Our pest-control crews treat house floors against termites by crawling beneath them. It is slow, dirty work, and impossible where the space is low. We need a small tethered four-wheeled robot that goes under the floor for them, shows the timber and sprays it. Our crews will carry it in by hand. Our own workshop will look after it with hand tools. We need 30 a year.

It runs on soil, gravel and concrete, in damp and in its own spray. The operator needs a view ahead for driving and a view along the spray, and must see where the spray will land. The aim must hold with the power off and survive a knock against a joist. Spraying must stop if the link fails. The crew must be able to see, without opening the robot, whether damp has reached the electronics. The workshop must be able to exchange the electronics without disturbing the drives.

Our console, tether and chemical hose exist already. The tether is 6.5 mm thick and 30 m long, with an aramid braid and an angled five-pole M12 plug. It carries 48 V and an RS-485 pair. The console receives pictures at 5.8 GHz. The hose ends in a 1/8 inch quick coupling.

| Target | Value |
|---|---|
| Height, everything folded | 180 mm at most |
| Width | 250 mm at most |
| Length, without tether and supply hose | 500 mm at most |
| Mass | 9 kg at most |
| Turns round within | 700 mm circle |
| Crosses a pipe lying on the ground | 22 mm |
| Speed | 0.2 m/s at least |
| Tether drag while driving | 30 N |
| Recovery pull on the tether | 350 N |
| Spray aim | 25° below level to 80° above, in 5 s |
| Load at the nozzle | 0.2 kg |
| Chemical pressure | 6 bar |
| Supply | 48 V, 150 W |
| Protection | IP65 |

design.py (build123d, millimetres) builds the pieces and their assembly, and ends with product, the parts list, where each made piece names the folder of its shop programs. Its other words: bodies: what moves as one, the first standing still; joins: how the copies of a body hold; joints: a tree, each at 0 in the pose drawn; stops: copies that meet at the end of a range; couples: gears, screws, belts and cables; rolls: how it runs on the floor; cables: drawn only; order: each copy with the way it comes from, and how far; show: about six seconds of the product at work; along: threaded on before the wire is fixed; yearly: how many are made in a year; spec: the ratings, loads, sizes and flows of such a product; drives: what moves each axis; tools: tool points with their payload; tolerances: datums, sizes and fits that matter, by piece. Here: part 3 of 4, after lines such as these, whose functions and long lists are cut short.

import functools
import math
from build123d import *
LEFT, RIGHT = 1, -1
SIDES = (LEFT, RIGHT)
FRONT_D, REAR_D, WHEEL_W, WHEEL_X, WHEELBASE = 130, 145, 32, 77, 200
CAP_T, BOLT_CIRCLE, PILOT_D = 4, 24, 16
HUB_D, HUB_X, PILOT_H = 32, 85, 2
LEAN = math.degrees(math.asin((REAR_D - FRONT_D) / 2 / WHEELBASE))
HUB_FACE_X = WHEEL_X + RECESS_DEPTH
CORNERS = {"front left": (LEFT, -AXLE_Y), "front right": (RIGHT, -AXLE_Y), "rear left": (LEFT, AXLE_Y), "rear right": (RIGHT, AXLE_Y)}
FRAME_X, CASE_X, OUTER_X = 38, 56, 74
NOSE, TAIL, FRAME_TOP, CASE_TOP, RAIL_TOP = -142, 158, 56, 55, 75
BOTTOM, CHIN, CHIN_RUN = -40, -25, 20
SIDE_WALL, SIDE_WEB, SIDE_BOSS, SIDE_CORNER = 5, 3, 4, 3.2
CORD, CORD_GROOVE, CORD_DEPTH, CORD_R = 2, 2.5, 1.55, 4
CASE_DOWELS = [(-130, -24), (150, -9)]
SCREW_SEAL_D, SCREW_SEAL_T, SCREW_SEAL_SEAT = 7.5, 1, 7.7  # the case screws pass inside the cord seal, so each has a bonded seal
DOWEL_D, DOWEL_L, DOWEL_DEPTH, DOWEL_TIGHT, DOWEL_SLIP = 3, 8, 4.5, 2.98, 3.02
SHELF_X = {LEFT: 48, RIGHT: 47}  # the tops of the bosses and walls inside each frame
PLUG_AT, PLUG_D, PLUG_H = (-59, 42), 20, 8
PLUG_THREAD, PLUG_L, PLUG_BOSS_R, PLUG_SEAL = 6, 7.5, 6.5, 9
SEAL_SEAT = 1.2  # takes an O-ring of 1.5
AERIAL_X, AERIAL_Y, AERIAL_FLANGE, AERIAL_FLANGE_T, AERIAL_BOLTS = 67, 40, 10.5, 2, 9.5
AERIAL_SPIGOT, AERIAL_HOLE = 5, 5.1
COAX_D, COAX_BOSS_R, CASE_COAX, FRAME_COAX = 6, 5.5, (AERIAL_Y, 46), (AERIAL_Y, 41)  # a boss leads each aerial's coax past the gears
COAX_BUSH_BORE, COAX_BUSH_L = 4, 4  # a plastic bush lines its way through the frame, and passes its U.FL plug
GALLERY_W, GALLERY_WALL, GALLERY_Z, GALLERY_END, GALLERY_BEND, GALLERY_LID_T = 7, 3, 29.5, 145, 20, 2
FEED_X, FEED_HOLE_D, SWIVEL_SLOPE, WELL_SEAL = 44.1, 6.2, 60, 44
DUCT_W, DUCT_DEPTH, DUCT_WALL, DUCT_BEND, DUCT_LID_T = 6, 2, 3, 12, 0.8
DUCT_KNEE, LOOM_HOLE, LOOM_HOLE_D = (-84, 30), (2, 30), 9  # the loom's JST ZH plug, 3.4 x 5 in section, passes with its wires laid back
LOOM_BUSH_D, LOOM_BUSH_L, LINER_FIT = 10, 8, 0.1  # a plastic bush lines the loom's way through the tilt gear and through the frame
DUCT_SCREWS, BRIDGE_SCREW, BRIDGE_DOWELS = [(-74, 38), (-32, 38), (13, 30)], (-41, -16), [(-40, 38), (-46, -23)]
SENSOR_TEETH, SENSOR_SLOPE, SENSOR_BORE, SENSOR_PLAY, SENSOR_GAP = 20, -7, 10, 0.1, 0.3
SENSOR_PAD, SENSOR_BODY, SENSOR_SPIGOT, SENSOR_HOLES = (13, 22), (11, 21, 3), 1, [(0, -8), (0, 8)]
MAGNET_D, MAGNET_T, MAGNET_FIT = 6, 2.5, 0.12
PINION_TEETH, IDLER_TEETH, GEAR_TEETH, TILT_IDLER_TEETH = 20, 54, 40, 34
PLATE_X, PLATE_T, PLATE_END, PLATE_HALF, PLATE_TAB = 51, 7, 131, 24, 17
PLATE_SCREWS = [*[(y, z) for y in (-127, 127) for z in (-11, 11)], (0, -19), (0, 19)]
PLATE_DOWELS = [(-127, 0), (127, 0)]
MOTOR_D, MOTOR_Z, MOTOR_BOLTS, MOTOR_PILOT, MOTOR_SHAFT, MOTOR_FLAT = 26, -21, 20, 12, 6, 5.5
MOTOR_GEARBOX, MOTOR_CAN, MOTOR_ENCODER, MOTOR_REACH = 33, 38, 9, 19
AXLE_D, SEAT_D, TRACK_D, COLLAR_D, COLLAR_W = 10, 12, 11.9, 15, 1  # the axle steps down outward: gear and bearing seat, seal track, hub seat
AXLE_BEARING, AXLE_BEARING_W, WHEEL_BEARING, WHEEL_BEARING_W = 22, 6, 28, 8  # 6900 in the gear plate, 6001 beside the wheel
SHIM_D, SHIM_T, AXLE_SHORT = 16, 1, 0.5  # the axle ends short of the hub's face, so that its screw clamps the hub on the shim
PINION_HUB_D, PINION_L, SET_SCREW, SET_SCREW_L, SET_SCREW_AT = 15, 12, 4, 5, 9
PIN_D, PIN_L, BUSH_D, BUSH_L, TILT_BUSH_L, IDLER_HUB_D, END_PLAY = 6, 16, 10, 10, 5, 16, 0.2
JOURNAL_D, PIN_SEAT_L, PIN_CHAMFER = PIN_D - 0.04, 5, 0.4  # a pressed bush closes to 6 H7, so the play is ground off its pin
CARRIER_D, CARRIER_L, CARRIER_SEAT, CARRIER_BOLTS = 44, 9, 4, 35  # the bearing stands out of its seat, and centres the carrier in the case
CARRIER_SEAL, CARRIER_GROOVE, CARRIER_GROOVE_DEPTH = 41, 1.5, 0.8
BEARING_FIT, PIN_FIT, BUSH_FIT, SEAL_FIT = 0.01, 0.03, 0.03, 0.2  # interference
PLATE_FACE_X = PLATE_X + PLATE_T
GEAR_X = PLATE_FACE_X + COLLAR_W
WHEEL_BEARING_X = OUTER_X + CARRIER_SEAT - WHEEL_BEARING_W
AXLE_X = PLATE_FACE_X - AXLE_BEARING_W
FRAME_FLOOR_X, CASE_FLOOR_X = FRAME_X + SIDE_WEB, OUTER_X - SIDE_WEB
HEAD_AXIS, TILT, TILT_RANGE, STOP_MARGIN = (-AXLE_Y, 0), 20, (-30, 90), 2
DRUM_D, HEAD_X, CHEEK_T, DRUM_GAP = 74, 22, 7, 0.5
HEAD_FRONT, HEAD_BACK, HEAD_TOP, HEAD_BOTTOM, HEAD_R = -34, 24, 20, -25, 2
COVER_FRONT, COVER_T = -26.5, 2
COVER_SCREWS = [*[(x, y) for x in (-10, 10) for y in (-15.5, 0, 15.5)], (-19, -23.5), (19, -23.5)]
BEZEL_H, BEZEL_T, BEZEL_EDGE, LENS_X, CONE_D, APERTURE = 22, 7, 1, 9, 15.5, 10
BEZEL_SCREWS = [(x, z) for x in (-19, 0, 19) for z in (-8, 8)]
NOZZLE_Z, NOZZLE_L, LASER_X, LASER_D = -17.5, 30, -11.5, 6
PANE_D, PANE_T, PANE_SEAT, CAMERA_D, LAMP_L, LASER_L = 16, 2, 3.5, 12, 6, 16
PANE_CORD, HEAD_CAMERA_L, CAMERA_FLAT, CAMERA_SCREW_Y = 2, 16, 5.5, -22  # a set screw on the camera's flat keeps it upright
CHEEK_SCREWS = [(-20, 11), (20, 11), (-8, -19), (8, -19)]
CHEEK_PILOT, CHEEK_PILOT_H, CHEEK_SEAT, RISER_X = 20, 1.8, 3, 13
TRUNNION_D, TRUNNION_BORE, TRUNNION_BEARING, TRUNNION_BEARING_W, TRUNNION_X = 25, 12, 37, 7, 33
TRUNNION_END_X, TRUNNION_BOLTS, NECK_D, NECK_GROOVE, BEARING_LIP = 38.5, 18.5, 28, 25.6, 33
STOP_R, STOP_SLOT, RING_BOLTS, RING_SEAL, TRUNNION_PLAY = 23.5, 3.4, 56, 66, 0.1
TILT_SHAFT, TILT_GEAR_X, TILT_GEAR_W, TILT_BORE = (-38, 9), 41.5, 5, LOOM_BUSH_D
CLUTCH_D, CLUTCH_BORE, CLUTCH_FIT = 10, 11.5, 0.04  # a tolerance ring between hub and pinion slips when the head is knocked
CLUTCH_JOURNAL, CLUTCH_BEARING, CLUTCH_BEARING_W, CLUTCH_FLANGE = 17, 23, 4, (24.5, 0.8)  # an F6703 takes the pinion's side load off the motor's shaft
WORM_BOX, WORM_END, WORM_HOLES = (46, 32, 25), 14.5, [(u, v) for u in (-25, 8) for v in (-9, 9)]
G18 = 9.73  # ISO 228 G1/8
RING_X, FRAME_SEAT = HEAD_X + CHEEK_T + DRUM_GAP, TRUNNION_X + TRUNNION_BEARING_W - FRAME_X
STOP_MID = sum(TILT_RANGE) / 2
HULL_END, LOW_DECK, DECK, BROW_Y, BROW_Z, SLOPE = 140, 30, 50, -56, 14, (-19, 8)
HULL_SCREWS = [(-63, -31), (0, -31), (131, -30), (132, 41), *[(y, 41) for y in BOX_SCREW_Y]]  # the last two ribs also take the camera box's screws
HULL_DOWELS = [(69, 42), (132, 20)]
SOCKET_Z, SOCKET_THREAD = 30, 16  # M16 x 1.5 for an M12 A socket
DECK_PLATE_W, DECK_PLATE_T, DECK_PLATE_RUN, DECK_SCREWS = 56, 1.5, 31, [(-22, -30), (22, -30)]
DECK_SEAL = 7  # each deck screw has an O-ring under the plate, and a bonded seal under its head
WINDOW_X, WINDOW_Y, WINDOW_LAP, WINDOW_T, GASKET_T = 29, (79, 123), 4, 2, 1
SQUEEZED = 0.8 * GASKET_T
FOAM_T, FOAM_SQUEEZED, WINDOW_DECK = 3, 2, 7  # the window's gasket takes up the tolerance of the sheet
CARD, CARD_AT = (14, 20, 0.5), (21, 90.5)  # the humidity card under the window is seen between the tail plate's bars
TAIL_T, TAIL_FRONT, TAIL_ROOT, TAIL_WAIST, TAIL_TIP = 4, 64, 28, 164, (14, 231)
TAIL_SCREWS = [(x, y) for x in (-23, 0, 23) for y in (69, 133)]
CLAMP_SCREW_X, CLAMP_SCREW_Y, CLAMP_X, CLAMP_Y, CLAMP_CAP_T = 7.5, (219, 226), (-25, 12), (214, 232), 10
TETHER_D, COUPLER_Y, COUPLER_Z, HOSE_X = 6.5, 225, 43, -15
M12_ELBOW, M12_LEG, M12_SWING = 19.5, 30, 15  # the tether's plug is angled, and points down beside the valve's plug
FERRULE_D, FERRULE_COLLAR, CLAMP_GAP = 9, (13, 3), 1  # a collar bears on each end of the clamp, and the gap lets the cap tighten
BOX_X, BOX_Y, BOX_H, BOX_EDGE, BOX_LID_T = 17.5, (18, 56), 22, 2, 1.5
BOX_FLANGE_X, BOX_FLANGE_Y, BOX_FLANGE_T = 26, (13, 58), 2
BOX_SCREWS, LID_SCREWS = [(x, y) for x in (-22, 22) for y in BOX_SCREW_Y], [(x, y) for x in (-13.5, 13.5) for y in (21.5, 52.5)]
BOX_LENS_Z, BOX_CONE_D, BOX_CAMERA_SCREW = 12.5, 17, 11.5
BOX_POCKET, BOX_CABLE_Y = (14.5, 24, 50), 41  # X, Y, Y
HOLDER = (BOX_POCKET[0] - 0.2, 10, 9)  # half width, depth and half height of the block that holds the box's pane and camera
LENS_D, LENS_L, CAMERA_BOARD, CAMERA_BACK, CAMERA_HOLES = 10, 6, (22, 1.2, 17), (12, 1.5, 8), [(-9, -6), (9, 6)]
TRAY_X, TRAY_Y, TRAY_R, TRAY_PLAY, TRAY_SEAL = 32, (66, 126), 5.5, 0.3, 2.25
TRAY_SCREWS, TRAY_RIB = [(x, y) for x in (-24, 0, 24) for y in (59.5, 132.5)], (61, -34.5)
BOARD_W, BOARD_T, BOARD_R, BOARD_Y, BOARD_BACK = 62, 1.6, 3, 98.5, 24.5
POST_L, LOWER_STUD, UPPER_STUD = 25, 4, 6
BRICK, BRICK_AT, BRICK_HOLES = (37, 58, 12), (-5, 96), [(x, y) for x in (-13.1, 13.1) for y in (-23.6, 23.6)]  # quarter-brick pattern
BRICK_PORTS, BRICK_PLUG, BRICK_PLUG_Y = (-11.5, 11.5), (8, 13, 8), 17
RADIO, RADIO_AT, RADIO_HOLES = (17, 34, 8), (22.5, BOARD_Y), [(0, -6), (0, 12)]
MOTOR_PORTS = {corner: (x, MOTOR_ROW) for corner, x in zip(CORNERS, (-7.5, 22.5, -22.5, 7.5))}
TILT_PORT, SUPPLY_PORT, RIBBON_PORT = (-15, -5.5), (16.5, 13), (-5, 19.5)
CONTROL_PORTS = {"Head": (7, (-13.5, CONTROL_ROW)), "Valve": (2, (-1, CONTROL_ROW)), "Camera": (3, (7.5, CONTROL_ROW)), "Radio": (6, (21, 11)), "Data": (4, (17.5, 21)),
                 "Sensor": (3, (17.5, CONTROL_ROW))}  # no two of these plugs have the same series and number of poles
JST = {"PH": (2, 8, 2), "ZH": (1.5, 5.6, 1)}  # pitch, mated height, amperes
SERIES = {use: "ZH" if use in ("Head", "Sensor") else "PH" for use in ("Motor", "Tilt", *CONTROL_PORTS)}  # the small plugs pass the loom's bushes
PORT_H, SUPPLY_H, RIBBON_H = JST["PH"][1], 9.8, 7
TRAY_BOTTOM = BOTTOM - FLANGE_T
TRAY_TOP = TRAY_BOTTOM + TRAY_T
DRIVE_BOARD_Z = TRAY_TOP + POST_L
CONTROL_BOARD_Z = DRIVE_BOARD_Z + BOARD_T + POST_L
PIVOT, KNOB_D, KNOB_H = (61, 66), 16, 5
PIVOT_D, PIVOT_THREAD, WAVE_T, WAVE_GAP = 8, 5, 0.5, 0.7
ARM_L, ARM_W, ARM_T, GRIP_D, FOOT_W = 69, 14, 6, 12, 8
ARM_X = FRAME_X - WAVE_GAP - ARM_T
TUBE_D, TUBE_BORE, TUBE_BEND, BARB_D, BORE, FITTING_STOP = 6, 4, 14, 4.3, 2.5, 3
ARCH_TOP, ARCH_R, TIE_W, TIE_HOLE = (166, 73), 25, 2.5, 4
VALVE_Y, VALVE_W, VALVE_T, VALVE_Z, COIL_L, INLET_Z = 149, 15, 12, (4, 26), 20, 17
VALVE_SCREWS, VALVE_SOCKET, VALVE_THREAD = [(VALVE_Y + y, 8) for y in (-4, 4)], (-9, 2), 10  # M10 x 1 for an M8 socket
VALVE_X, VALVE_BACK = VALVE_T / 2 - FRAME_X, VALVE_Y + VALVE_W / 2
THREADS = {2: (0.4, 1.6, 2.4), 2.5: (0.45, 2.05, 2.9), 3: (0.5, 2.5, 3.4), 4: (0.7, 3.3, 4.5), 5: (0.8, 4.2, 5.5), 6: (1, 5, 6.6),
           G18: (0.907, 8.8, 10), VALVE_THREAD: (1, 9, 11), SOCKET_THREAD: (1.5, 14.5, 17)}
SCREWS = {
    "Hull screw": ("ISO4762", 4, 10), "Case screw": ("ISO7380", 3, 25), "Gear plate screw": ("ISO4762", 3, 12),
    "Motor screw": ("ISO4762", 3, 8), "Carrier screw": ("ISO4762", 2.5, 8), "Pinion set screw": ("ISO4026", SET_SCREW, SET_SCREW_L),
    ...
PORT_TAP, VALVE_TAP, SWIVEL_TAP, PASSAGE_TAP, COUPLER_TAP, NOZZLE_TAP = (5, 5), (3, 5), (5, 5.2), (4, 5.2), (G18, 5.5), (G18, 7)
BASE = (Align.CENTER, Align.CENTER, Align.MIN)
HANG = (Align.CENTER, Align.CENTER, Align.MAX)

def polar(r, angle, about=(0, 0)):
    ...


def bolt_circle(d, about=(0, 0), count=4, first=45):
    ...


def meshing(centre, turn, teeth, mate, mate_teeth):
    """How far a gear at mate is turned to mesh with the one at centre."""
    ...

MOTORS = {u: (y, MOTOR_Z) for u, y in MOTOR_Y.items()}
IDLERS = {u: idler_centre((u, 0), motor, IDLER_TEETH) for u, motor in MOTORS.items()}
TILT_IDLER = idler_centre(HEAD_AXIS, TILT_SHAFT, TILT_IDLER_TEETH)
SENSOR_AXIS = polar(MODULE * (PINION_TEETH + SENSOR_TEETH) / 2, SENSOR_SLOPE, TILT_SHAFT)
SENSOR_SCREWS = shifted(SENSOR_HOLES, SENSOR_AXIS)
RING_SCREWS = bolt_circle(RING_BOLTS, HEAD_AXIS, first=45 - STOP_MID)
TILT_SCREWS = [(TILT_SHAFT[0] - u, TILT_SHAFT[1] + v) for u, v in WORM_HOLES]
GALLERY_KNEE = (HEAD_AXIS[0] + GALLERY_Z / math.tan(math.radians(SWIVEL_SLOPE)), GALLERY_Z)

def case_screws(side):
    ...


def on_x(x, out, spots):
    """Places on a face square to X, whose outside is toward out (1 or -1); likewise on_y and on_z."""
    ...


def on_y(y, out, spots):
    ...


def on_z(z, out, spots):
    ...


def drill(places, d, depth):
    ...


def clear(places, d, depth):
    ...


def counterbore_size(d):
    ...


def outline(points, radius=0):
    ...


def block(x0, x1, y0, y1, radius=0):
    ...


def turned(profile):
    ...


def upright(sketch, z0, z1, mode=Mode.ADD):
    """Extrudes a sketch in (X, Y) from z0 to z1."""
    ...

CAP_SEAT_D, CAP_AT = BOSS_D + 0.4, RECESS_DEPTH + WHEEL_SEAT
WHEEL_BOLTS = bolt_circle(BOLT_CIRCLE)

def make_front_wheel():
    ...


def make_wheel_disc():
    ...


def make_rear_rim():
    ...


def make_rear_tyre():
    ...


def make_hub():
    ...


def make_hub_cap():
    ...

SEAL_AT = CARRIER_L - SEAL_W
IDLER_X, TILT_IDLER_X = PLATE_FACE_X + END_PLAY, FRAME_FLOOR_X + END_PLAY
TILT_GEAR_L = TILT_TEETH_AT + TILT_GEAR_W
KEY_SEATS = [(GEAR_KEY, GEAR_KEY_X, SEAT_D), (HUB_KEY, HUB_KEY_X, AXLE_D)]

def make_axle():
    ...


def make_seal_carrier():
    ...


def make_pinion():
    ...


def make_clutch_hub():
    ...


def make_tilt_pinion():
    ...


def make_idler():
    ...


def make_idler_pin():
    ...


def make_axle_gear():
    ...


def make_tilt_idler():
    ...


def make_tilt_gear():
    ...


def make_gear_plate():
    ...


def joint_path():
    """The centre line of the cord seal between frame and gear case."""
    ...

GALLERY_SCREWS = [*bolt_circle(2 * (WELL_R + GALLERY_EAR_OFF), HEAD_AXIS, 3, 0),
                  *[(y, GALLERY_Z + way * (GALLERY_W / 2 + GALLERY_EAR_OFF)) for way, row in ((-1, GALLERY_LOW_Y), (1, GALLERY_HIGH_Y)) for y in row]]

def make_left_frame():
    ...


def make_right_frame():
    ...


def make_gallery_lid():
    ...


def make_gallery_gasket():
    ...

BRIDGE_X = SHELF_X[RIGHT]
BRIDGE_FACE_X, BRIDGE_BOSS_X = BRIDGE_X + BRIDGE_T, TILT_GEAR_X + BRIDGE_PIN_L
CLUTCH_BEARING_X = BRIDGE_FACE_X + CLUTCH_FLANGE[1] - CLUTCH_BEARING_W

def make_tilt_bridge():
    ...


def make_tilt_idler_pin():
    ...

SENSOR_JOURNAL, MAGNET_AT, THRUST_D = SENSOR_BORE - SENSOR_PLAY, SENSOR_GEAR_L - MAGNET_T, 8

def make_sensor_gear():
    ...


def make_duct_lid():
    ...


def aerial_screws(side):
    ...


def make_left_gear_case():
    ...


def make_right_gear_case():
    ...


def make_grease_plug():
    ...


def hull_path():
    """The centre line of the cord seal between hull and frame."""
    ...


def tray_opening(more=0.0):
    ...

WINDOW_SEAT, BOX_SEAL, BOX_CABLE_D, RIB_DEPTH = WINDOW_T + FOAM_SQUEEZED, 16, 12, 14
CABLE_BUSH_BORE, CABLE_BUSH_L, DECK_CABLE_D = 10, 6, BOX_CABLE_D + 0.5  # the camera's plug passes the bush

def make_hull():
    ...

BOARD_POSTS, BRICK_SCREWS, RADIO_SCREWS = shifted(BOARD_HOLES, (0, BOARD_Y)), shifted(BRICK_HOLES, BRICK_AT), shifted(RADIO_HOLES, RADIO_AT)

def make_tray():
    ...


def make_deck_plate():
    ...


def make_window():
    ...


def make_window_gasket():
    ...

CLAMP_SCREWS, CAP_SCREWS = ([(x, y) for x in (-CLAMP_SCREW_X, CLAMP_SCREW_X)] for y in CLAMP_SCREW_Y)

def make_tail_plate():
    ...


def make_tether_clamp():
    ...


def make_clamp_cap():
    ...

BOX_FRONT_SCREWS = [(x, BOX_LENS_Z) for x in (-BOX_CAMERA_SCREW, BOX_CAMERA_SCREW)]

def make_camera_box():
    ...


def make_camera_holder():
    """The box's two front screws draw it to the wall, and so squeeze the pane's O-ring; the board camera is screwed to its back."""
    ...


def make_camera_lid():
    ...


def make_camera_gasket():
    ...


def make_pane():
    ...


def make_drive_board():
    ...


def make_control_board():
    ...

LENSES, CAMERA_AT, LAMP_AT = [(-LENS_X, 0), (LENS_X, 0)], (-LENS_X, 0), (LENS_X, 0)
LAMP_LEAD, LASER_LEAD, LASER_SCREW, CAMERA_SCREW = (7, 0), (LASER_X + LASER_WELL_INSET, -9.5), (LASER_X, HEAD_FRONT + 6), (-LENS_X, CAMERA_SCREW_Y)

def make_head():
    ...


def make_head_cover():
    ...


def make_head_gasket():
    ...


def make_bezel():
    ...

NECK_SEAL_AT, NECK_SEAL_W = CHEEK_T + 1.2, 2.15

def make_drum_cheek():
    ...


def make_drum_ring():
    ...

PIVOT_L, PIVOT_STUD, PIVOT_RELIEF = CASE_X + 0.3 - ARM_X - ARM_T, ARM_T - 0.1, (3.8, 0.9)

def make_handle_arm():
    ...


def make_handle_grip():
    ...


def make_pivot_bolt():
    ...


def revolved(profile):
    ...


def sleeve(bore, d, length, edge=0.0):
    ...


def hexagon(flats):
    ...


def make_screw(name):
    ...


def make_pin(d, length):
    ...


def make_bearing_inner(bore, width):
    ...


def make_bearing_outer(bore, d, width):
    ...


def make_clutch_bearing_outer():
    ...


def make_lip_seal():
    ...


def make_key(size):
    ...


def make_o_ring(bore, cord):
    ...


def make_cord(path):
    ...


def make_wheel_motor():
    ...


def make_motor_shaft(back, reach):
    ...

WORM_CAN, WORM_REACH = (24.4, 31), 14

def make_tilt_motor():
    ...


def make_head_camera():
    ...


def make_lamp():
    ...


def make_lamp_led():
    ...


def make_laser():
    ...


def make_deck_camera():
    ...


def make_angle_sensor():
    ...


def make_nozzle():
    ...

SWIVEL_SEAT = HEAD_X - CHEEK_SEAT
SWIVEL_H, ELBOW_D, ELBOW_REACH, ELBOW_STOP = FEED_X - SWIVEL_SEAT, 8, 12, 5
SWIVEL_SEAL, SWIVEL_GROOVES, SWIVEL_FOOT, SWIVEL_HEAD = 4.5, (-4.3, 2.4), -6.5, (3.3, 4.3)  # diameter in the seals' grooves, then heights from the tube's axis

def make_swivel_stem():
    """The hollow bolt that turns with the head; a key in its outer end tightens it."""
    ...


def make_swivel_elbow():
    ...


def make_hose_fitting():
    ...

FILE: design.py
def make_coupler():
    return revolved([(4, -5), (G18, -5, 0.6), (G18, 0), (11, 0), (11, 6), (10, 6), (10, 15), (13.5, 15, 0.5), (13.5, 18, 0.5), (10, 18), (10, 20), (12, 20, 0.5),
                     (12, 32, 1.5), (7, 32), (7, 18), (4, 16)])


VALVE_INLET, VALVE_OUTLET = on_y(VALVE_BACK, 1, [(VALVE_X, INLET_Z)])[0], on_z(VALVE_Z[1], 1, [(VALVE_X, VALVE_Y)])[0]
COIL_X, COIL_END = VALVE_W / 2 - FRAME_X, VALVE_Z[0] - COIL_L


def make_valve():
    with BuildPart() as valve:
        upright(block(-FRAME_X, VALVE_T - FRAME_X, VALVE_BACK - VALVE_W, VALVE_BACK, 1), *VALVE_Z)
        upright(block(-FRAME_X, VALVE_W - FRAME_X, VALVE_BACK - VALVE_W, VALVE_BACK, 3), VALVE_Z[0], COIL_END)
        drill([VALVE_INLET, VALVE_OUTLET], *PORT_TAP)
        drill([VALVE_INLET], BORE, VALVE_W / 2)
        drill([VALVE_OUTLET], BORE + 0.5, VALVE_Z[1] - INLET_Z + BORE)
        clear(on_x(VALVE_T - FRAME_X, 1, VALVE_SCREWS), 3, VALVE_T)
    return valve.part


M8_FLANGE, M8_SOCKET_L, M8_ELBOW, M8_LEG = 3, 7, 12, 16


def make_valve_socket():
    with BuildPart() as socket:
        upright(hexagon(13), 0, M8_FLANGE)
        Cylinder(VALVE_THREAD / 2, M8_SOCKET_L, align=HANG)
        drill(on_z(M8_FLANGE, 1, [(0, 0)]), 8, 6)
    return socket.part


def make_valve_plug():
    with BuildPart() as plug:
        revolve(turned([(0, -5), (8, -5, 0.5), (8, 0), (10, 0, 0.4), (10, 7, 0.4), (9, 7), (9, M8_ELBOW + 5, 1), (0, M8_ELBOW + 5)]), Axis.Z)
        with Locations(*on_y(0, 1, [(0, M8_ELBOW)])):
            Cylinder(3.5, M8_LEG, align=BASE)
    return plug.part


def make_radio():
    with BuildPart() as radio:
        Box(*RADIO, align=BASE)
        clear(on_z(RADIO[2], 1, RADIO_HOLES), 2.5, RADIO[2])
    return radio.part


def make_humidity_card():
    with BuildPart() as card:
        Box(*CARD, align=BASE)
    return card.part


AERIAL_FOOT, AERIAL_H = 13, 36


def make_aerial_foot():
    with BuildPart() as foot:
        revolve(turned([(0, -SIDE_WALL), (AERIAL_SPIGOT, -SIDE_WALL, 0.4), (AERIAL_SPIGOT, 8), (5.6, 8), (5.6, AERIAL_FOOT, 0.8), (0, AERIAL_FOOT)]), Axis.Z)
        upright(outline(bolt_circle(AERIAL_FLANGE * math.sqrt(2), first=0), 1.5), 0, AERIAL_FLANGE_T)
        drill(on_z(AERIAL_FLANGE_T, 1, bolt_circle(AERIAL_BOLTS, first=0)), 2.2, AERIAL_FLANGE_T)
    return foot.part


def make_aerial_whip():
    return revolved([(0, AERIAL_FOOT), (2.2, AERIAL_FOOT), (2, AERIAL_H, 0.4), (0, AERIAL_H)])


def make_converter():
    with BuildPart() as brick:
        Box(*BRICK, align=BASE)
        with Locations(*[(x, BRICK_PLUG_Y - BRICK_PLUG[1] / 2, BRICK[2]) for x in BRICK_PORTS]):
            Box(*BRICK_PLUG, align=BASE)
        clear(on_z(BRICK[2], 1, BRICK_HOLES), 3, BRICK[2])
    return brick.part


def make_standoff(stud):
    with BuildPart() as post:
        upright(hexagon(5.5), 0, POST_L)
        drill(on_z(POST_L, 1, [(0, 0)]), 3, 7)
        Cylinder(1.5, stud, align=HANG)
    return post.part


LEAD_CONNECTORS = {"Camera": (4, -4.5), "Lamp": (3, 4.5), "Laser": (2, 0.5)}  # poles, and X in the head's wiring room
LEAD_ROW, LEAD_PAIR_L = (1.25, 15), 9


def make_lead_connector(poles):
    """A mated wire-to-wire pair of 1 mm pitch, along Y."""
    with BuildPart() as pair:
        Box(2.8, 6, poles + 1.5)
        Box(2.2, LEAD_PAIR_L, poles + 0.7)
    return pair.part


def make_upright_connector(poles, pitch, height):
    """A standing JST PH or XH socket with its keyed plug."""
    half = pitch * (poles + 1) / 2
    with BuildPart() as connector:
        upright(block(-half, half, -1.4 * pitch, 0.85 * pitch), 0, height - 2)
        upright(block(0.6 - half, half - 0.6, -pitch, 0.6 * pitch), 0, height)
        upright(block(pitch - half, half - pitch, 0, 0.85 * pitch), 0, height)
    return connector.part


def make_ribbon_connector():
    with BuildPart() as connector:
        upright(block(-3.2, 3.2, -16.6, 16.6), 0, 5.6)
        upright(block(-2.5, 2.5, -14.6, 14.6), 0, RIBBON_H + 1.5)
        upright(block(-3.2, 0, -1.8, 1.8), 0, RIBBON_H)
    return connector.part


SOCKET_L, SOCKET_FLANGE = 11, 4


def make_tether_socket():
    with BuildPart() as socket:
        upright(hexagon(19), 0, SOCKET_FLANGE)
        Cylinder(SOCKET_THREAD / 2, SOCKET_L, align=HANG)
        drill(on_z(SOCKET_FLANGE, 1, [(0, 0)]), 12, 9)
    return socket.part


def make_tether_plug():
    with BuildPart() as plug:
        revolve(turned([(0, -8), (12, -8, 0.6), (12, 0), (19, 0, 0.6), (19, 12, 0.6), (15, 12), (15, M12_ELBOW + 7.5, 2), (0, M12_ELBOW + 7.5)]), Axis.Z)
        with Locations(*on_y(0, 1, [(0, M12_ELBOW)])):
            Cone(6, 5, M12_LEG, align=BASE)
    return plug.part


def make_tether_ferrule():
    (collar, high), length = FERRULE_COLLAR, CLAMP_Y[1] - CLAMP_Y[0] + END_PLAY
    return revolved([(TETHER_D, -high), (collar, -high, 0.5), (collar, 0), (FERRULE_D, 0), (FERRULE_D, length), (collar, length), (collar, length + high, 0.5),
                     (TETHER_D, length + high, 0.5)])


def make_tube(points, radii):
    with BuildPart() as tube:
        with BuildLine() as path:
            FilletPolyline(*points, radius=radii)
        with BuildSketch(Plane(points[0], z_dir=Vector(points[1]) - Vector(points[0]))):
            Circle(TUBE_D / 2)
            Circle(TUBE_BORE / 2, mode=Mode.SUBTRACT)
        sweep(path=path.wire())
    return tube.part


# One tube without a joint runs from the valve over the tail, into the left frame's gallery and on to the rotary elbow
FEED_PATH = [(VALVE_X, VALVE_Y, VALVE_Z[1] + FITTING_STOP), (VALVE_X, VALVE_Y, 44), (-33, ARCH_TOP[0], 62), (-16, *ARCH_TOP), (8, *ARCH_TOP), (32, 168, 58),
             (FEED_X, 180, GALLERY_Z), (FEED_X, *GALLERY_KNEE), (FEED_X, *polar(ELBOW_STOP, SWIVEL_SLOPE, HEAD_AXIS))]
FEED_BENDS = [TUBE_BEND, TUBE_BEND, ARCH_R, ARCH_R, ARCH_R, TUBE_BEND, GALLERY_BEND]
LOOP_X, LOOP_Y, LOOP_R = 38, (204, 267), 28
HOSE_PATH = [(HOSE_X, CLAMP_Y[1] + FITTING_STOP, COUPLER_Z), (HOSE_X, LOOP_Y[1], COUPLER_Z), (LOOP_X, LOOP_Y[1], COUPLER_Z), (LOOP_X, LOOP_Y[0], COUPLER_Z),
             (VALVE_X, LOOP_Y[0], COUPLER_Z), (VALVE_X, 188, INLET_Z), (VALVE_X, VALVE_BACK + FITTING_STOP, INLET_Z)]
HOSE_BENDS = [22, LOOP_R, LOOP_R, TUBE_BEND, TUBE_BEND]


def make_cable_tie():
    low, high = DECK - ARCH_TOP[1], TUBE_D / 2
    with BuildPart() as tie:
        with BuildSketch(Plane.YZ):
            for more, mode in ((1, Mode.ADD), (0, Mode.SUBTRACT)):
                Circle(high + more, mode=mode)
                Rectangle(TUBE_D + 2 * more, more - low, align=(Align.CENTER, Align.MAX), mode=mode)
        extrude(amount=TIE_W / 2, both=True)
        with Locations((0, 0, low - 0.5)):
            Box(4.5, 4.5, 3.5, align=HANG)
    return tie.part


# ---------------------------------------------------------------- places

BODY = Pos(0, 0, (FRONT_D + REAR_D) / 4) * Rot(LEAN, 0, 0)
HEAD = BODY * Pos(0, *HEAD_AXIS) * Rot(-TILT, 0, 0)
FLIP = Rot(180, 0, 0)


def at(side, x, spot=(0, 0), turn=0, frame=BODY):
    """A place x from the centre plane on that side, with its Z pointing outward."""
    return frame * on_x(side * x, side, [spot])[0] * Rot(0, 0, turn)


def each(places, frame=BODY):
    return [frame * place for place in places]


def both(x, spots):
    return [at(side, x, spot) for side in SIDES for spot in spots]


def train(side, y):
    """The centres (Y, Z) and turns of a wheel's axle gear, idler and pinion; a rib of the wheel points straight down."""
    centres, turns = [(side * y, 0), IDLERS[side * y], MOTORS[side * y]], [-90 - side * LEAN]
    turns.append(meshing(centres[0], turns[0], GEAR_TEETH, centres[1], IDLER_TEETH))
    turns.append(meshing(centres[1], turns[1], IDLER_TEETH, centres[2], PINION_TEETH))
    return [((side * u, z), turn) for (u, z), turn in zip(centres, turns)]


def drives(stage, x, turning=True):
    """Places at the four corners on the axis of the axle (0), the idler (1) or the motor (2)."""
    return [at(side, x, train(side, y)[stage][0], train(side, y)[stage][1] * turning) for side, y in CORNERS.values()]


def around(places, spots):
    return [place * Pos(*spot) for place in places for spot in spots]


TILT_CENTRES = [(-y, z) for y, z in (HEAD_AXIS, TILT_IDLER, TILT_SHAFT)]  # seen from the right
TILT_IDLER_TURN = meshing(TILT_CENTRES[0], TILT, GEAR_TEETH, TILT_CENTRES[1], TILT_IDLER_TEETH)
TILT_PINION_TURN = meshing(TILT_CENTRES[1], TILT_IDLER_TURN, TILT_IDLER_TEETH, TILT_CENTRES[2], PINION_TEETH)
SENSOR_TURN = meshing(TILT_CENTRES[2], TILT_PINION_TURN, PINION_TEETH, (-SENSOR_AXIS[0], SENSOR_AXIS[1]), SENSOR_TEETH)
PINIONS, CLUTCH = drives(2, GEAR_X - 0.5), at(RIGHT, TILT_GEAR_X, TILT_SHAFT, TILT_PINION_TURN)
PLATES = both(PLATE_X, [(0, 0)])
CHEEKS = [at(side, HEAD_X, frame=HEAD) for side in SIDES]
RINGS = [at(side, RING_X, HEAD_AXIS, -side * STOP_MID) for side in SIDES]
GALLERY_LID_X, DUCT_LID_X = SHELF_X[LEFT] + SQUEEZED, BRIDGE_FACE_X + DUCT_LID_T
BOX = BODY * Pos(0, 0, DECK)
BOX_LENS = BOX * on_y(BOX_POCKET[1], 1, [(0, BOX_LENS_Z)])[0]
CAMERA_SEAT = BOX * Pos(0, BOX_POCKET[1] + HOLDER[1], BOX_LENS_Z)
ARMS = [BODY * on_x(x, 1, [PIVOT])[0] for x in (ARM_X, -ARM_X - ARM_T)]
TAIL_TOP, DECK_PLATE_TOP = DECK + TAIL_T, LOW_DECK + DECK_PLATE_T
DRIVE_TOP, CONTROL_TOP = (BODY * Pos(0, BOARD_Y, z + BOARD_T) for z in (DRIVE_BOARD_Z, CONTROL_BOARD_Z))


def across_at(x):
    """Where a flat piece, drawn in (Y, Z), lies."""
    return BODY * Plane.YZ.offset(x).location


def keys(key, x, d):
    return copies(make_key(key), [place * Pos(d / 2 - key[1], 0, 0) * Rot(0, 90, 0) for place in drives(0, x)])


def on_face(y, spots):
    return each(on_y(y, -1, spots), HEAD)


def screws(name, places):
    return [place * make_screw(name) for place in places]


def copies(part, places):
    return [place * part for place in places]


if __name__ == "__main__":
    dowel = make_pin(DOWEL_D, DOWEL_L)
    case_seals = [at(side, OUTER_X - SCREW_SEAL_T, spot) for side in SIDES for spot in case_screws(side)]
    control = {use: CONTROL_TOP * Pos(*spot) * make_upright_connector(poles, *JST[SERIES[use]][:2]) for use, (poles, spot) in CONTROL_PORTS.items()}
    in_line = {use: HEAD * Pos(x, *LEAD_ROW) * make_lead_connector(poles) for use, (poles, x) in LEAD_CONNECTORS.items()}
    assembly = Compound(children=[
        BODY * make_hull(),  # Hull-1
        BODY * make_left_frame(),  # Left frame-1
        BODY * make_right_frame(),  # Right frame-1
        BODY * make_left_gear_case(),  # Left gear case-1
        BODY * make_right_gear_case(),  # Right gear case-1
        *copies(make_cord(hull_path()), [across_at(side * (FRAME_X + CORD_DEPTH - CORD / 2)) for side in SIDES]),  # Hull seal
        *copies(make_cord(joint_path()), [across_at(side * (CASE_X - CORD_DEPTH + CORD / 2)) for side in SIDES]),  # Case seal
        *copies(dowel, both(FRAME_X - DOWEL_L / 2, HULL_DOWELS)),  # Hull dowel
        *copies(dowel, both(CASE_X - DOWEL_L / 2, CASE_DOWELS)),  # Case dowel
        *screws("Hull screw", both(FRAME_FLOOR_X, HULL_SCREWS)),  # Hull screw
        *copies(sleeve(3, SCREW_SEAL_D, SCREW_SEAL_T), [*case_seals, *each(on_z(DECK_PLATE_TOP, 1, DECK_SCREWS))]),  # Screw seal
        *screws("Case screw", [at(side, OUTER_X, spot) for side in SIDES for spot in case_screws(side)]),  # Case screw
        *copies(make_grease_plug(), [place * FLIP for place in both(FRAME_X, [PLUG_AT])]),  # Grease plug
        *copies(make_o_ring(PLUG_SEAL - 3, 1.5), both(FRAME_X + SEAL_SEAT / 2, [PLUG_AT])),  # Plug seal

        *copies(make_gear_plate(), PLATES),  # Gear plate
        *copies(dowel, both(PLATE_FACE_X - DOWEL_L / 2, PLATE_DOWELS)),  # Plate dowel
        *screws("Gear plate screw", [place * FLIP for place in around(PLATES, PLATE_SCREWS)]),  # Gear plate screw
        *copies(make_wheel_motor(), drives(2, PLATE_X, False)),  # Wheel motor
        *copies(make_motor_shaft(8, MOTOR_REACH), drives(2, PLATE_X)),  # Wheel motor shaft
        *screws("Motor screw", around(drives(2, PLATE_FACE_X - counterbore_size(3)[1], False), bolt_circle(MOTOR_BOLTS))),  # Motor screw
        *copies(make_pinion(), PINIONS),  # Pinion
        *screws("Pinion set screw", [place * on_x(MOTOR_FLAT - MOTOR_SHAFT / 2 + SET_SCREW_L, 1, [(0, SET_SCREW_AT)])[0] for place in [*PINIONS, CLUTCH]]),  # Pinion set screw
        *copies(make_idler_pin(), drives(1, PLATE_FACE_X - PIN_SEAT_L)),  # Idler pin
        *copies(make_idler(), drives(1, IDLER_X)),  # Idler
        *copies(sleeve(PIN_D, BUSH_D + BUSH_FIT, BUSH_L, 0.3), drives(1, IDLER_X + 0.3)),  # Idler bush
        *copies(make_axle(), drives(0, AXLE_X)),  # Axle
        *copies(make_axle_gear(), drives(0, GEAR_X)),  # Axle gear
        *keys(*KEY_SEATS[0]),  # Gear key
        *keys(*KEY_SEATS[1]),  # Key
        *copies(make_bearing_inner(AXLE_D, AXLE_BEARING_W), drives(0, AXLE_X)),  # Axle bearing inner
        *copies(make_bearing_outer(AXLE_D, AXLE_BEARING, AXLE_BEARING_W), drives(0, AXLE_X)),  # Axle bearing outer
        *copies(make_bearing_inner(SEAT_D, WHEEL_BEARING_W), drives(0, WHEEL_BEARING_X)),  # Wheel bearing inner
        *copies(make_bearing_outer(SEAT_D, WHEEL_BEARING, WHEEL_BEARING_W), drives(0, WHEEL_BEARING_X)),  # Wheel bearing outer
        *copies(make_seal_carrier(), drives(0, OUTER_X, False)),  # Seal carrier
        *copies(make_o_ring(CARRIER_SEAL - 1, 1), drives(0, OUTER_X - CARRIER_GROOVE_DEPTH / 2)),  # Carrier seal
        *copies(make_lip_seal(), drives(0, OUTER_X + SEAL_AT)),  # Lip seal
        *screws("Carrier screw", [place * FLIP for place in around(drives(0, CASE_FLOOR_X, False), bolt_circle(CARRIER_BOLTS))]),  # Carrier screw
        *copies(sleeve(AXLE_D + 0.05, SHIM_D, SHIM_T), drives(0, HUB_X - SHIM_T)),  # Hub shim
        *copies(make_hub(), drives(0, HUB_X)),  # Hub
        *copies(sleeve(5.3, 15, 1), drives(0, HUB_FACE_X + PILOT_H)),  # Axle washer
        *screws("Axle screw", drives(0, HUB_FACE_X + PILOT_H + 1)),  # Axle screw
        *copies(make_front_wheel(), drives(0, WHEEL_X)[:2]),  # Front wheel
        *copies(make_wheel_disc(), drives(0, WHEEL_X)[:2]),  # Wheel disc
        *copies(make_rear_rim(), drives(0, WHEEL_X)[2:]),  # Rear rim
        *copies(make_rear_tyre(), drives(0, WHEEL_X)[2:]),  # Rear tyre
        *copies(make_hub_cap(), drives(0, WHEEL_X + CAP_AT)),  # Hub cap
        *screws("Wheel screw", around(drives(0, WHEEL_X + CAP_AT + CAP_T), WHEEL_BOLTS)),  # Wheel screw

        *copies(make_drum_ring(), RINGS),  # Drum ring
        *screws("Ring screw", both(FRAME_FLOOR_X, RING_SCREWS)),  # Ring screw
        *copies(make_o_ring(RING_SEAL - CORD, CORD), both(FRAME_X + CORD_DEPTH - CORD / 2, [HEAD_AXIS])),  # Ring seal
        *copies(make_bearing_inner(TRUNNION_D, TRUNNION_BEARING_W), both(TRUNNION_X, [HEAD_AXIS])),  # Trunnion bearing inner
        *copies(make_bearing_outer(TRUNNION_D, TRUNNION_BEARING, TRUNNION_BEARING_W), both(TRUNNION_X, [HEAD_AXIS])),  # Trunnion bearing outer
        at(RIGHT, FRAME_X, TILT_SHAFT) * make_tilt_motor(),  # Tilt motor-1
        at(RIGHT, FRAME_X, TILT_SHAFT, TILT_PINION_TURN) * make_motor_shaft(WORM_BOX[2] - 3, WORM_REACH),  # Tilt motor shaft-1
        *screws("Tilt motor screw", [at(RIGHT, FRAME_FLOOR_X, spot) for spot in TILT_SCREWS]),  # Tilt motor screw
        at(RIGHT, TILT_IDLER_X, TILT_IDLER, TILT_IDLER_TURN) * make_tilt_idler(),  # Tilt idler-1
        at(RIGHT, TILT_GEAR_X, TILT_IDLER) * sleeve(PIN_D, BUSH_D + BUSH_FIT, TILT_BUSH_L, 0.3),  # Tilt idler bush-1
        CLUTCH * make_clutch_hub(),  # Clutch hub-1
        CLUTCH * sleeve(CLUTCH_D - CLUTCH_FIT, CLUTCH_BORE + CLUTCH_FIT, TILT_GEAR_W, 0.2),  # Clutch ring-1
        CLUTCH * make_tilt_pinion(),  # Tilt pinion-1
        BODY * make_tilt_bridge(),  # Tilt bridge-1
        at(RIGHT, CLUTCH_BEARING_X, TILT_SHAFT) * make_bearing_inner(CLUTCH_JOURNAL, CLUTCH_BEARING_W),  # Clutch bearing inner-1
        at(RIGHT, CLUTCH_BEARING_X, TILT_SHAFT) * make_clutch_bearing_outer(),  # Clutch bearing outer-1
        at(RIGHT, BRIDGE_BOSS_X, TILT_IDLER) * FLIP * make_tilt_idler_pin(),  # Tilt idler pin-1
        at(RIGHT, TILT_IDLER_X, SENSOR_AXIS, SENSOR_TURN) * make_sensor_gear(),  # Sensor gear-1
        at(RIGHT, TILT_IDLER_X + MAGNET_AT, SENSOR_AXIS) * revolved([(0, 0), (MAGNET_D, 0, 0.2), (MAGNET_D, MAGNET_T, 0.2), (0, MAGNET_T)]),  # Sensor magnet-1
        at(RIGHT, BRIDGE_BOSS_X, SENSOR_AXIS) * make_angle_sensor(),  # Angle sensor-1
        *screws("Sensor screw", [at(RIGHT, BRIDGE_BOSS_X + SENSOR_BODY[2], spot) for spot in SENSOR_SCREWS]),  # Sensor screw
        *copies(dowel, [at(RIGHT, BRIDGE_X - DOWEL_DEPTH, spot) for spot in BRIDGE_DOWELS]),  # Bridge dowel
        *screws("Bridge screw", [at(RIGHT, BRIDGE_FACE_X, BRIDGE_SCREW)]),  # Bridge screw
        across_at(-DUCT_LID_X) * make_duct_lid(),  # Duct lid-1
        *screws("Duct screw", [at(RIGHT, DUCT_LID_X, spot) for spot in DUCT_SCREWS]),  # Duct screw
        at(RIGHT, TRUNNION_END_X, frame=HEAD) * make_tilt_gear(),  # Tilt gear-1
        *screws("Tilt gear screw", around([at(RIGHT, TRUNNION_END_X + TILT_GEAR_L, frame=HEAD)], bolt_circle(TRUNNION_BOLTS))),  # Tilt gear screw
        *copies(sleeve(LOOM_HOLE_D, LOOM_BUSH_D + LINER_FIT, LOOM_BUSH_L, 0.2), [at(RIGHT, TRUNNION_END_X, frame=HEAD), at(RIGHT, FRAME_X, LOOM_HOLE)]),  # Loom bush
        *copies(sleeve(COAX_BUSH_BORE, COAX_D + LINER_FIT, COAX_BUSH_L, 0.3), both(FRAME_X, [FRAME_COAX])),  # Coax bush
        HEAD * make_head(),  # Head-1
        *copies(make_drum_cheek(), CHEEKS),  # Drum cheek
        *screws("Cheek screw", around([cheek * Pos(0, 0, CHEEK_T) for cheek in CHEEKS], CHEEK_SCREWS)),  # Cheek screw
        *copies(dowel, [cheek * Pos(0, STOP_R, CHEEK_T - DOWEL_L / 2) for cheek in CHEEKS]),  # Stop pin
        *copies(make_o_ring(17, 1.5), [cheek * Pos(0, 0, -(CHEEK_PILOT_H + CHEEK_SEAT) / 2) for cheek in CHEEKS]),  # Cheek seal
        *copies(make_o_ring(25.5, 1.5), [cheek * Pos(0, 0, NECK_SEAL_AT + NECK_SEAL_W / 2) for cheek in CHEEKS]),  # Trunnion seal
        HEAD * Pos(0, 0, HEAD_TOP - (GASKET_T - SQUEEZED) / 2) * make_head_gasket(),  # Head gasket-1
        HEAD * Pos(0, 0, HEAD_TOP + SQUEEZED) * make_head_cover(),  # Head cover-1
        *screws("Head cover screw", each(on_z(HEAD_TOP + SQUEEZED + COVER_T, 1, COVER_SCREWS), HEAD)),  # Head cover screw
        *copies(make_bezel(), on_face(HEAD_FRONT, [(0, 0)])),  # Bezel
        *screws("Bezel screw", on_face(HEAD_FRONT - BEZEL_T + counterbore_size(2)[1], BEZEL_SCREWS)),  # Bezel screw

        *copies(make_pane(), [*on_face(HEAD_FRONT + PANE_T, LENSES), BOX_LENS * Pos(0, 0, PANE_SEAT - PANE_T)]),  # Pane
        *copies(make_o_ring(PANE_D - 2 * PANE_CORD, PANE_CORD), [*on_face(HEAD_FRONT + (PANE_T + PANE_SEAT) / 2, LENSES), BOX_LENS * Pos(0, 0, (PANE_SEAT - PANE_T) / 2)]),  # Pane seal
        *copies(make_head_camera(), on_face(HEAD_FRONT + PANE_SEAT, [CAMERA_AT])),  # Head camera
        *screws("Camera set screw", each(on_z(CAMERA_FLAT + SCREWS["Camera set screw"][2], 1, [CAMERA_SCREW]), HEAD)),  # Camera set screw
        in_line["Camera"],  # Camera lead connector-1
        in_line["Lamp"],  # Lamp lead connector-1
        in_line["Laser"],  # Laser lead connector-1
        *copies(make_lamp(), on_face(HEAD_FRONT + PANE_SEAT, [LAMP_AT])),  # Lamp
        *copies(make_lamp_led(), on_face(HEAD_FRONT + PANE_SEAT, [LAMP_AT])),  # Lamp LED
        *copies(make_laser(), on_face(HEAD_FRONT - 3, [(LASER_X, NOZZLE_Z)])),  # Laser
        *screws("Laser set screw", each(on_z(NOZZLE_Z - LASER_D / 2 - 4, -1, [LASER_SCREW]), HEAD)),  # Laser set screw
        *copies(make_nozzle(), on_face(HEAD_FRONT, [(0, NOZZLE_Z)])),  # Nozzle
        *screws("Passage plug", each([*on_z(HEAD_BOTTOM + 0.2, -1, [(RISER_X, 0)]), *on_x(HEAD_X - 0.2, 1, [(0, NOZZLE_Z)])], HEAD)),  # Passage plug

        at(LEFT, SWIVEL_SEAT, HEAD_AXIS, SWIVEL_SLOPE) * make_swivel_stem(),  # Swivel stem-1
        *copies(make_o_ring(SWIVEL_SEAL, 1), [at(LEFT, FEED_X + z, HEAD_AXIS) for z in SWIVEL_GROOVES]),  # Swivel seal
        at(LEFT, FEED_X, HEAD_AXIS, SWIVEL_SLOPE) * make_swivel_elbow(),  # Swivel elbow-1
        at(LEFT, FRAME_X + CORD_DEPTH - CORD / 2, HEAD_AXIS) * make_o_ring(WELL_SEAL - CORD, CORD),  # Well seal-1
        across_at(SHELF_X[LEFT] - (GASKET_T - SQUEEZED) / 2) * make_gallery_gasket(),  # Gallery gasket-1
        across_at(GALLERY_LID_X) * make_gallery_lid(),  # Gallery lid-1
        *screws("Gallery screw", [at(LEFT, GALLERY_LID_X + GALLERY_LID_T, spot) for spot in GALLERY_SCREWS]),  # Gallery screw
        BODY * make_valve(),  # Valve-1
        *screws("Valve screw", each(on_x(VALVE_T - FRAME_X, 1, VALVE_SCREWS))),  # Valve screw
        BODY * on_y(HULL_END, 1, [VALVE_SOCKET])[0] * make_valve_socket(),  # Valve socket-1
        BODY * on_y(HULL_END + M8_FLANGE, 1, [VALVE_SOCKET])[0] * make_valve_plug(),  # Valve plug-1
        BODY * make_tube(FEED_PATH, FEED_BENDS),  # Feed tube-1
        BODY * make_tube(HOSE_PATH, HOSE_BENDS),  # Inlet hose-1
        BODY * Pos(0, *ARCH_TOP) * make_cable_tie(),  # Cable tie-1
        *copies(make_hose_fitting(), each([*on_y(CLAMP_Y[1], 1, [(HOSE_X, COUPLER_Z)]), VALVE_INLET, VALVE_OUTLET])),  # Hose fitting
        at(RIGHT, -CLAMP_X[0], (COUPLER_Y, COUPLER_Z)) * make_coupler(),  # Coupler-1

        BODY * make_tray(),  # Tray-1
        BODY * Pos(0, 0, BOTTOM + CORD_DEPTH - CORD / 2) * make_cord(tray_opening(TRAY_SEAL)),  # Tray seal-1
        *screws("Tray screw", each(on_z(TRAY_BOTTOM, -1, TRAY_SCREWS))),  # Tray screw
        BODY * Pos(*BRICK_AT, TRAY_TOP) * make_converter(),  # Converter-1
        *screws("Converter screw", each(on_z(TRAY_TOP + BRICK[2], 1, BRICK_SCREWS))),  # Converter screw
        *copies(make_standoff(LOWER_STUD), each(on_z(TRAY_TOP, 1, BOARD_POSTS))),  # Lower standoff
        *copies(make_standoff(UPPER_STUD), each(on_z(DRIVE_BOARD_Z + BOARD_T, 1, BOARD_POSTS))),  # Upper standoff
        BODY * Pos(0, BOARD_Y, DRIVE_BOARD_Z) * make_drive_board(),  # Drive board-1
        BODY * Pos(0, BOARD_Y, CONTROL_BOARD_Z) * make_control_board(),  # Control board-1
        *copies(make_upright_connector(6, 2, PORT_H), around([DRIVE_TOP], MOTOR_PORTS.values())),  # Motor connector
        DRIVE_TOP * Pos(*TILT_PORT) * make_upright_connector(6, 2, PORT_H),  # Tilt connector-1
        DRIVE_TOP * Pos(*SUPPLY_PORT) * make_upright_connector(4, 2.5, SUPPLY_H),  # Supply connector-1
        *copies(make_ribbon_connector(), [place * Rot(0, 0, 90) for place in around([DRIVE_TOP, CONTROL_TOP], [RIBBON_PORT])]),  # Ribbon connector
        control["Head"],  # Head connector-1
        control["Valve"],  # Valve connector-1
        control["Camera"],  # Camera connector-1
        control["Radio"],  # Radio connector-1
        control["Data"],  # Data connector-1
        control["Sensor"],  # Sensor connector-1
        *screws("Board screw", each(on_z(CONTROL_BOARD_Z + BOARD_T, 1, BOARD_POSTS))),  # Board screw
        BODY * Pos(*RADIO_AT, TRAY_TOP) * make_radio(),  # Radio-1
        *screws("Radio screw", each(on_z(TRAY_TOP + RADIO[2], 1, RADIO_SCREWS))),  # Radio screw
        *copies(make_aerial_foot(), [BODY * Pos(side * AERIAL_X, AERIAL_Y, CASE_TOP) for side in SIDES]),  # Aerial foot
        *copies(make_aerial_whip(), [BODY * Pos(side * AERIAL_X, AERIAL_Y, CASE_TOP) for side in SIDES]),  # Aerial whip
        *screws("Aerial screw", each(on_z(CASE_TOP + AERIAL_FLANGE_T, 1, [*aerial_screws(LEFT), *aerial_screws(RIGHT)]))),  # Aerial screw
        BODY * on_y(HULL_END, 1, [(0, SOCKET_Z)])[0] * make_tether_socket(),  # Tether socket-1
        BODY * on_y(HULL_END + SOCKET_FLANGE, 1, [(0, SOCKET_Z)])[0] * Rot(0, 0, -M12_SWING) * make_tether_plug(),  # Tether plug-1
        BODY * on_y(CLAMP_Y[0], 1, [(0, SOCKET_Z)])[0] * make_tether_ferrule(),  # Tether ferrule-1

        BODY * make_deck_plate(),  # Deck plate-1
        *copies(make_o_ring(DECK_SEAL - 1, 1), each(on_z(LOW_DECK - CARRIER_GROOVE_DEPTH / 2, 1, DECK_SCREWS))),  # Deck seal
        *screws("Deck screw", each(on_z(DECK_PLATE_TOP + SCREW_SEAL_T, 1, DECK_SCREWS))),  # Deck screw
        BOX * make_camera_box(),  # Camera box-1
        BOX * Pos(0, BOX_CABLE_Y, BOX_FLANGE_T - CABLE_BUSH_L) * sleeve(CABLE_BUSH_BORE, BOX_CABLE_D + LINER_FIT, CABLE_BUSH_L, 0.3),  # Cable bush-1
        BOX * Pos(0, BOX_CABLE_Y, -SEAL_SEAT / 2) * make_o_ring(BOX_SEAL - 3, 1.5),  # Camera box seal-1
        *screws("Camera box screw", each(on_z(BOX_FLANGE_T, 1, BOX_SCREWS), BOX)),  # Camera box screw
        BOX * Pos(0, BOX_POCKET[1], BOX_LENS_Z) * make_camera_holder(),  # Camera holder-1
        CAMERA_SEAT * make_deck_camera(),  # Deck camera-1
        *screws("Holder screw", each(on_y(CAMERA_BOARD[1], 1, CAMERA_HOLES), CAMERA_SEAT)),  # Holder screw
        *screws("Camera screw", each(on_y(BOX_Y[0] + counterbore_size(2)[1], -1, BOX_FRONT_SCREWS), BOX)),  # Camera screw
        BOX * Pos(0, 0, BOX_H - (GASKET_T - SQUEEZED) / 2) * make_camera_gasket(),  # Camera gasket-1
        BOX * Pos(0, 0, BOX_H + SQUEEZED) * make_camera_lid(),  # Camera lid-1
        *screws("Camera lid screw", each(on_z(BOX_H + SQUEEZED + BOX_LID_T, 1, LID_SCREWS), BOX)),  # Camera lid screw
        BOX * Pos(0, 0, -WINDOW_SEAT - (FOAM_T - FOAM_SQUEEZED) / 2) * make_window_gasket(),  # Window gasket-1
        BOX * Pos(0, 0, -WINDOW_T) * make_window(),  # Window-1
        BOX * Pos(*CARD_AT, -WINDOW_T - CARD[2]) * make_humidity_card(),  # Humidity card-1
        BOX * make_tail_plate(),  # Tail plate-1
        *screws("Tail screw", each(on_z(TAIL_TOP, 1, TAIL_SCREWS))),  # Tail screw
        BODY * make_tether_clamp(),  # Tether clamp-1
        BODY * make_clamp_cap(),  # Clamp cap-1
        *screws("Clamp screw", each(on_z(TAIL_TOP, 1, CLAMP_SCREWS))),  # Clamp screw
        *screws("Clamp cap screw", each(on_z(TAIL_TOP, 1, CAP_SCREWS))),  # Clamp cap screw

        *copies(make_handle_arm(), ARMS),  # Handle arm
        at(LEFT, 0, (PIVOT[0] + ARM_L, PIVOT[1])) * make_handle_grip(),  # Handle grip-1
        *screws("Grip screw", both(ARM_X + ARM_T, [(PIVOT[0] + ARM_L, PIVOT[1])])),  # Grip screw
        *copies(sleeve(8.4, 16, WAVE_T), both(ARM_X + ARM_T, [PIVOT])),  # Wave washer
        *copies(make_pivot_bolt(), both(ARM_X + ARM_T, [PIVOT])),  # Pivot bolt
    ])


# ---------------------------------------------------------------- product

def point(x, y, z, frame=BODY):
    return [round(v, 4) for v in (frame * Pos(x, y, z)).position]


def way(x, y, z, frame=BODY):
    return [round(v, 6) for v in ((frame * Pos(x, y, z)).position - frame.position).normalized()]


def named(piece, *numbers):
    return [f"{piece}-{n}" for n in numbers]


def lot(piece, size, k=0):
    """The k-th lot of that size among a piece's copies."""
    return named(piece, *range(k * size + 1, (k + 1) * size + 1))


def made(name, material, finish, **more):
    return {name: {"folder": name.lower().replace(" ", "_"), "material": material, "finish": finish, **more}}


def thread(male, d, start, end, pitch=None):
    return {"male": male, "d": d, "pitch": pitch or THREADS[d][0], "from": list(start), "to": list(end)}


def stud(d, length, pitch=None):
    return thread(True, d, (0, 0, 0), (0, 0, -length), pitch)


def tapped(d, spots, z, depth):
    return [thread(False, d, (*spot, z), (*spot, z - depth)) for spot in spots]


def bought(what, material, finish, grams, *threads, **more):
    return {"bought": what, "material": material, "finish": finish, "grams": grams, **({"threads": list(threads)} if threads else {}), **more}


def standard(what, finish="stainless steel"):
    return {"bought": what, "finish": finish}


def o_ring(size):
    return {"bought": f"ORING {size}", "material": "rubber FKM", "finish": "black rubber"}


ALUMINIUM, BRIGHT, BLUE, STEEL, STAINLESS = "aluminium 6061-T6", "aluminium", "#17379c anodised aluminium", "alloy steel 42CrMo4", "stainless steel 303"
WHEEL_MOTOR = "planetary gear motor 26 mm, 24 V 12 W, 75:1, 74 rpm, 0.9 N m, encoder, output in ball bearings for 140 N radial at 12 mm"
TILT_MOTOR = "worm gear motor 24 V 10 rpm, 1 N m, 46 x 32, shaft 6 mm, encoder"
SWIVEL = "miniature rotary banjo M5 with gasket, long stem, barb and cap nut for 6 x 4 tube, 16 bar"
LAMP, AERIAL = "LED spot module 12 mm, 24 V 2 W, metal-core board", "whip aerial 5.8 GHz, four-hole flange foot with its gasket, IP67"

PIECES = {
    **made("Hull", ALUMINIUM, BRIGHT),
    **made("Left frame", ALUMINIUM, BLUE, threads=[thread(False, PLUG_THREAD, (FRAME_X, *PLUG_AT), (SHELF_X[LEFT], *PLUG_AT))]),
    **made("Right frame", ALUMINIUM, BLUE, threads=[thread(False, PLUG_THREAD, (-FRAME_X, *PLUG_AT), (-SHELF_X[RIGHT], *PLUG_AT))]),
    **made("Gallery lid", ALUMINIUM, BRIGHT), **made("Gallery gasket", "silicone", "black rubber"),
    **made("Tilt bridge", ALUMINIUM, BRIGHT), **made("Duct lid", ALUMINIUM, BRIGHT), **made("Tray", ALUMINIUM, BRIGHT),
    **made("Left gear case", ALUMINIUM, BLUE), **made("Right gear case", ALUMINIUM, BLUE),
    **made("Grease plug", ALUMINIUM, BRIGHT, threads=[stud(PLUG_THREAD, PLUG_L)]),
    **made("Gear plate", ALUMINIUM, BRIGHT), **made("Seal carrier", ALUMINIUM, BRIGHT), **made("Axle", STAINLESS, "stainless steel"),
    **made("Pinion", STEEL, "blackened steel"), **made("Idler", STEEL, "blackened steel"), **made("Axle gear", STEEL, "blackened steel"),
    **made("Tilt idler", STEEL, "blackened steel"), **made("Tilt gear", STEEL, "blackened steel"),
    **made("Tilt pinion", STEEL, "blackened steel"), **made("Clutch hub", STEEL, "blackened steel"),
    **made("Idler pin", "bearing steel 100Cr6", "steel"), **made("Tilt idler pin", "bearing steel 100Cr6", "steel"),
    **made("Sensor gear", "acetal (POM)", "white plastic"), **made("Camera holder", ALUMINIUM, BRIGHT),
    **made("Hub", ALUMINIUM, BRIGHT), **made("Hub cap", ALUMINIUM, BRIGHT), **made("Front wheel", ALUMINIUM, BRIGHT), **made("Wheel disc", ALUMINIUM, BRIGHT),
    **made("Rear rim", ALUMINIUM, BRIGHT), **made("Rear tyre", "TPU", "#0f6f72 plastic"),
    **made("Drum ring", ALUMINIUM, BRIGHT), **made("Drum cheek", ALUMINIUM, BRIGHT), **made("Head", ALUMINIUM, BRIGHT), **made("Bezel", ALUMINIUM, BRIGHT),
    **made("Head cover", ALUMINIUM, BRIGHT), **made("Head gasket", "silicone", "black rubber"), **made("Pane", "PC", "clear"),
    **made("Deck plate", "aluminium 5052-H32", BRIGHT), **made("Camera box", ALUMINIUM, BRIGHT), **made("Camera lid", ALUMINIUM, BRIGHT),
    **made("Camera gasket", "silicone", "black rubber"), **made("Window", "PC", "clear"), **made("Window gasket", "foam", "black rubber"),  # closed-cell EPDM
    **made("Tail plate", ALUMINIUM, BRIGHT), **made("Tether clamp", ALUMINIUM, BRIGHT), **made("Clamp cap", ALUMINIUM, BRIGHT),
    **made("Handle arm", ALUMINIUM, BRIGHT, threads=tapped(PIVOT_THREAD, [(0, 0)], ARM_T, ARM_T)), **made("Handle grip", ALUMINIUM, BRIGHT),
    **made("Pivot bolt", STAINLESS, "stainless steel", threads=[stud(PIVOT_THREAD, PIVOT_STUD)]),
    **made("Drive board", "FR4", "green"), **made("Control board", "FR4", "green"),
    **{name: standard(f"{kind} M{d}x{length}") for name, (kind, d, length) in SCREWS.items()},
    **{name: standard(f"ISO2338 {DOWEL_D}x{DOWEL_L}") for name in ("Hull dowel", "Case dowel", "Plate dowel", "Bridge dowel", "Stop pin")},
    **{f"Axle bearing {ring}": standard("BEARING 6900", "steel") for ring in ("inner", "outer")},
    **{f"Wheel bearing {ring}": standard("BEARING 6001", "steel") for ring in ("inner", "outer")},
    **{f"Trunnion bearing {ring}": {**standard("BEARING 6805"), "material": "stainless steel 420"} for ring in ("inner", "outer")},
    **{f"Clutch bearing {ring}": bought("flanged ball bearing F6703 ZZ, 17 x 23 x 4", "bearing steel 100Cr6", "steel", grams) for ring, grams in (("inner", 1.4), ("outer", 3.2))},
    "Wave washer": standard("DIN137 M8"),
    "Ring seal": o_ring("64x2"), "Carrier seal": o_ring("40x1"), "Plug seal": o_ring("6x1.5"),
    "Screw seal": bought("bonded seal M3, 3.6 x 7.5 x 1, stainless ring with FKM lip", "stainless steel 304", "stainless steel", 0.25),
    "Cheek seal": o_ring("17x1.5"), "Trunnion seal": o_ring("25.5x1.5"), "Pane seal": o_ring("12x2"),
    "Deck seal": o_ring("6x1"), "Camera box seal": o_ring("13x1.5"), "Well seal": o_ring("42x2"),
    "Tray seal": bought("O-ring cord 2 mm, spliced to 253 mm", "rubber FKM", "black rubber", 1.4),
    "Hull seal": bought("O-ring cord 2 mm, spliced to 556 mm", "rubber FKM", "black rubber", 3),
    "Case seal": bought("O-ring cord 2 mm, spliced to 728 mm", "rubber FKM", "black rubber", 4),
    "Lip seal": bought("rotary shaft seal 12 x 22 x 4, type AS, FKM", "rubber FKM", "black rubber", 3),
    "Angle sensor": bought("magnetic angle sensor module, absolute over a turn, 12 bit, 3.3 V, analogue output, potted, with lead", "PBT-GF30", "black plastic", 1.5),
    "Sensor magnet": bought("disc magnet 6 x 2.5, NdFeB, magnetised across", "steel", "nickel", 0.5),
    "Clutch ring": bought("tolerance ring 10 x 11.5 x 5, slips at 2.2 N m", "stainless spring steel 301", "stainless steel", 0.3),
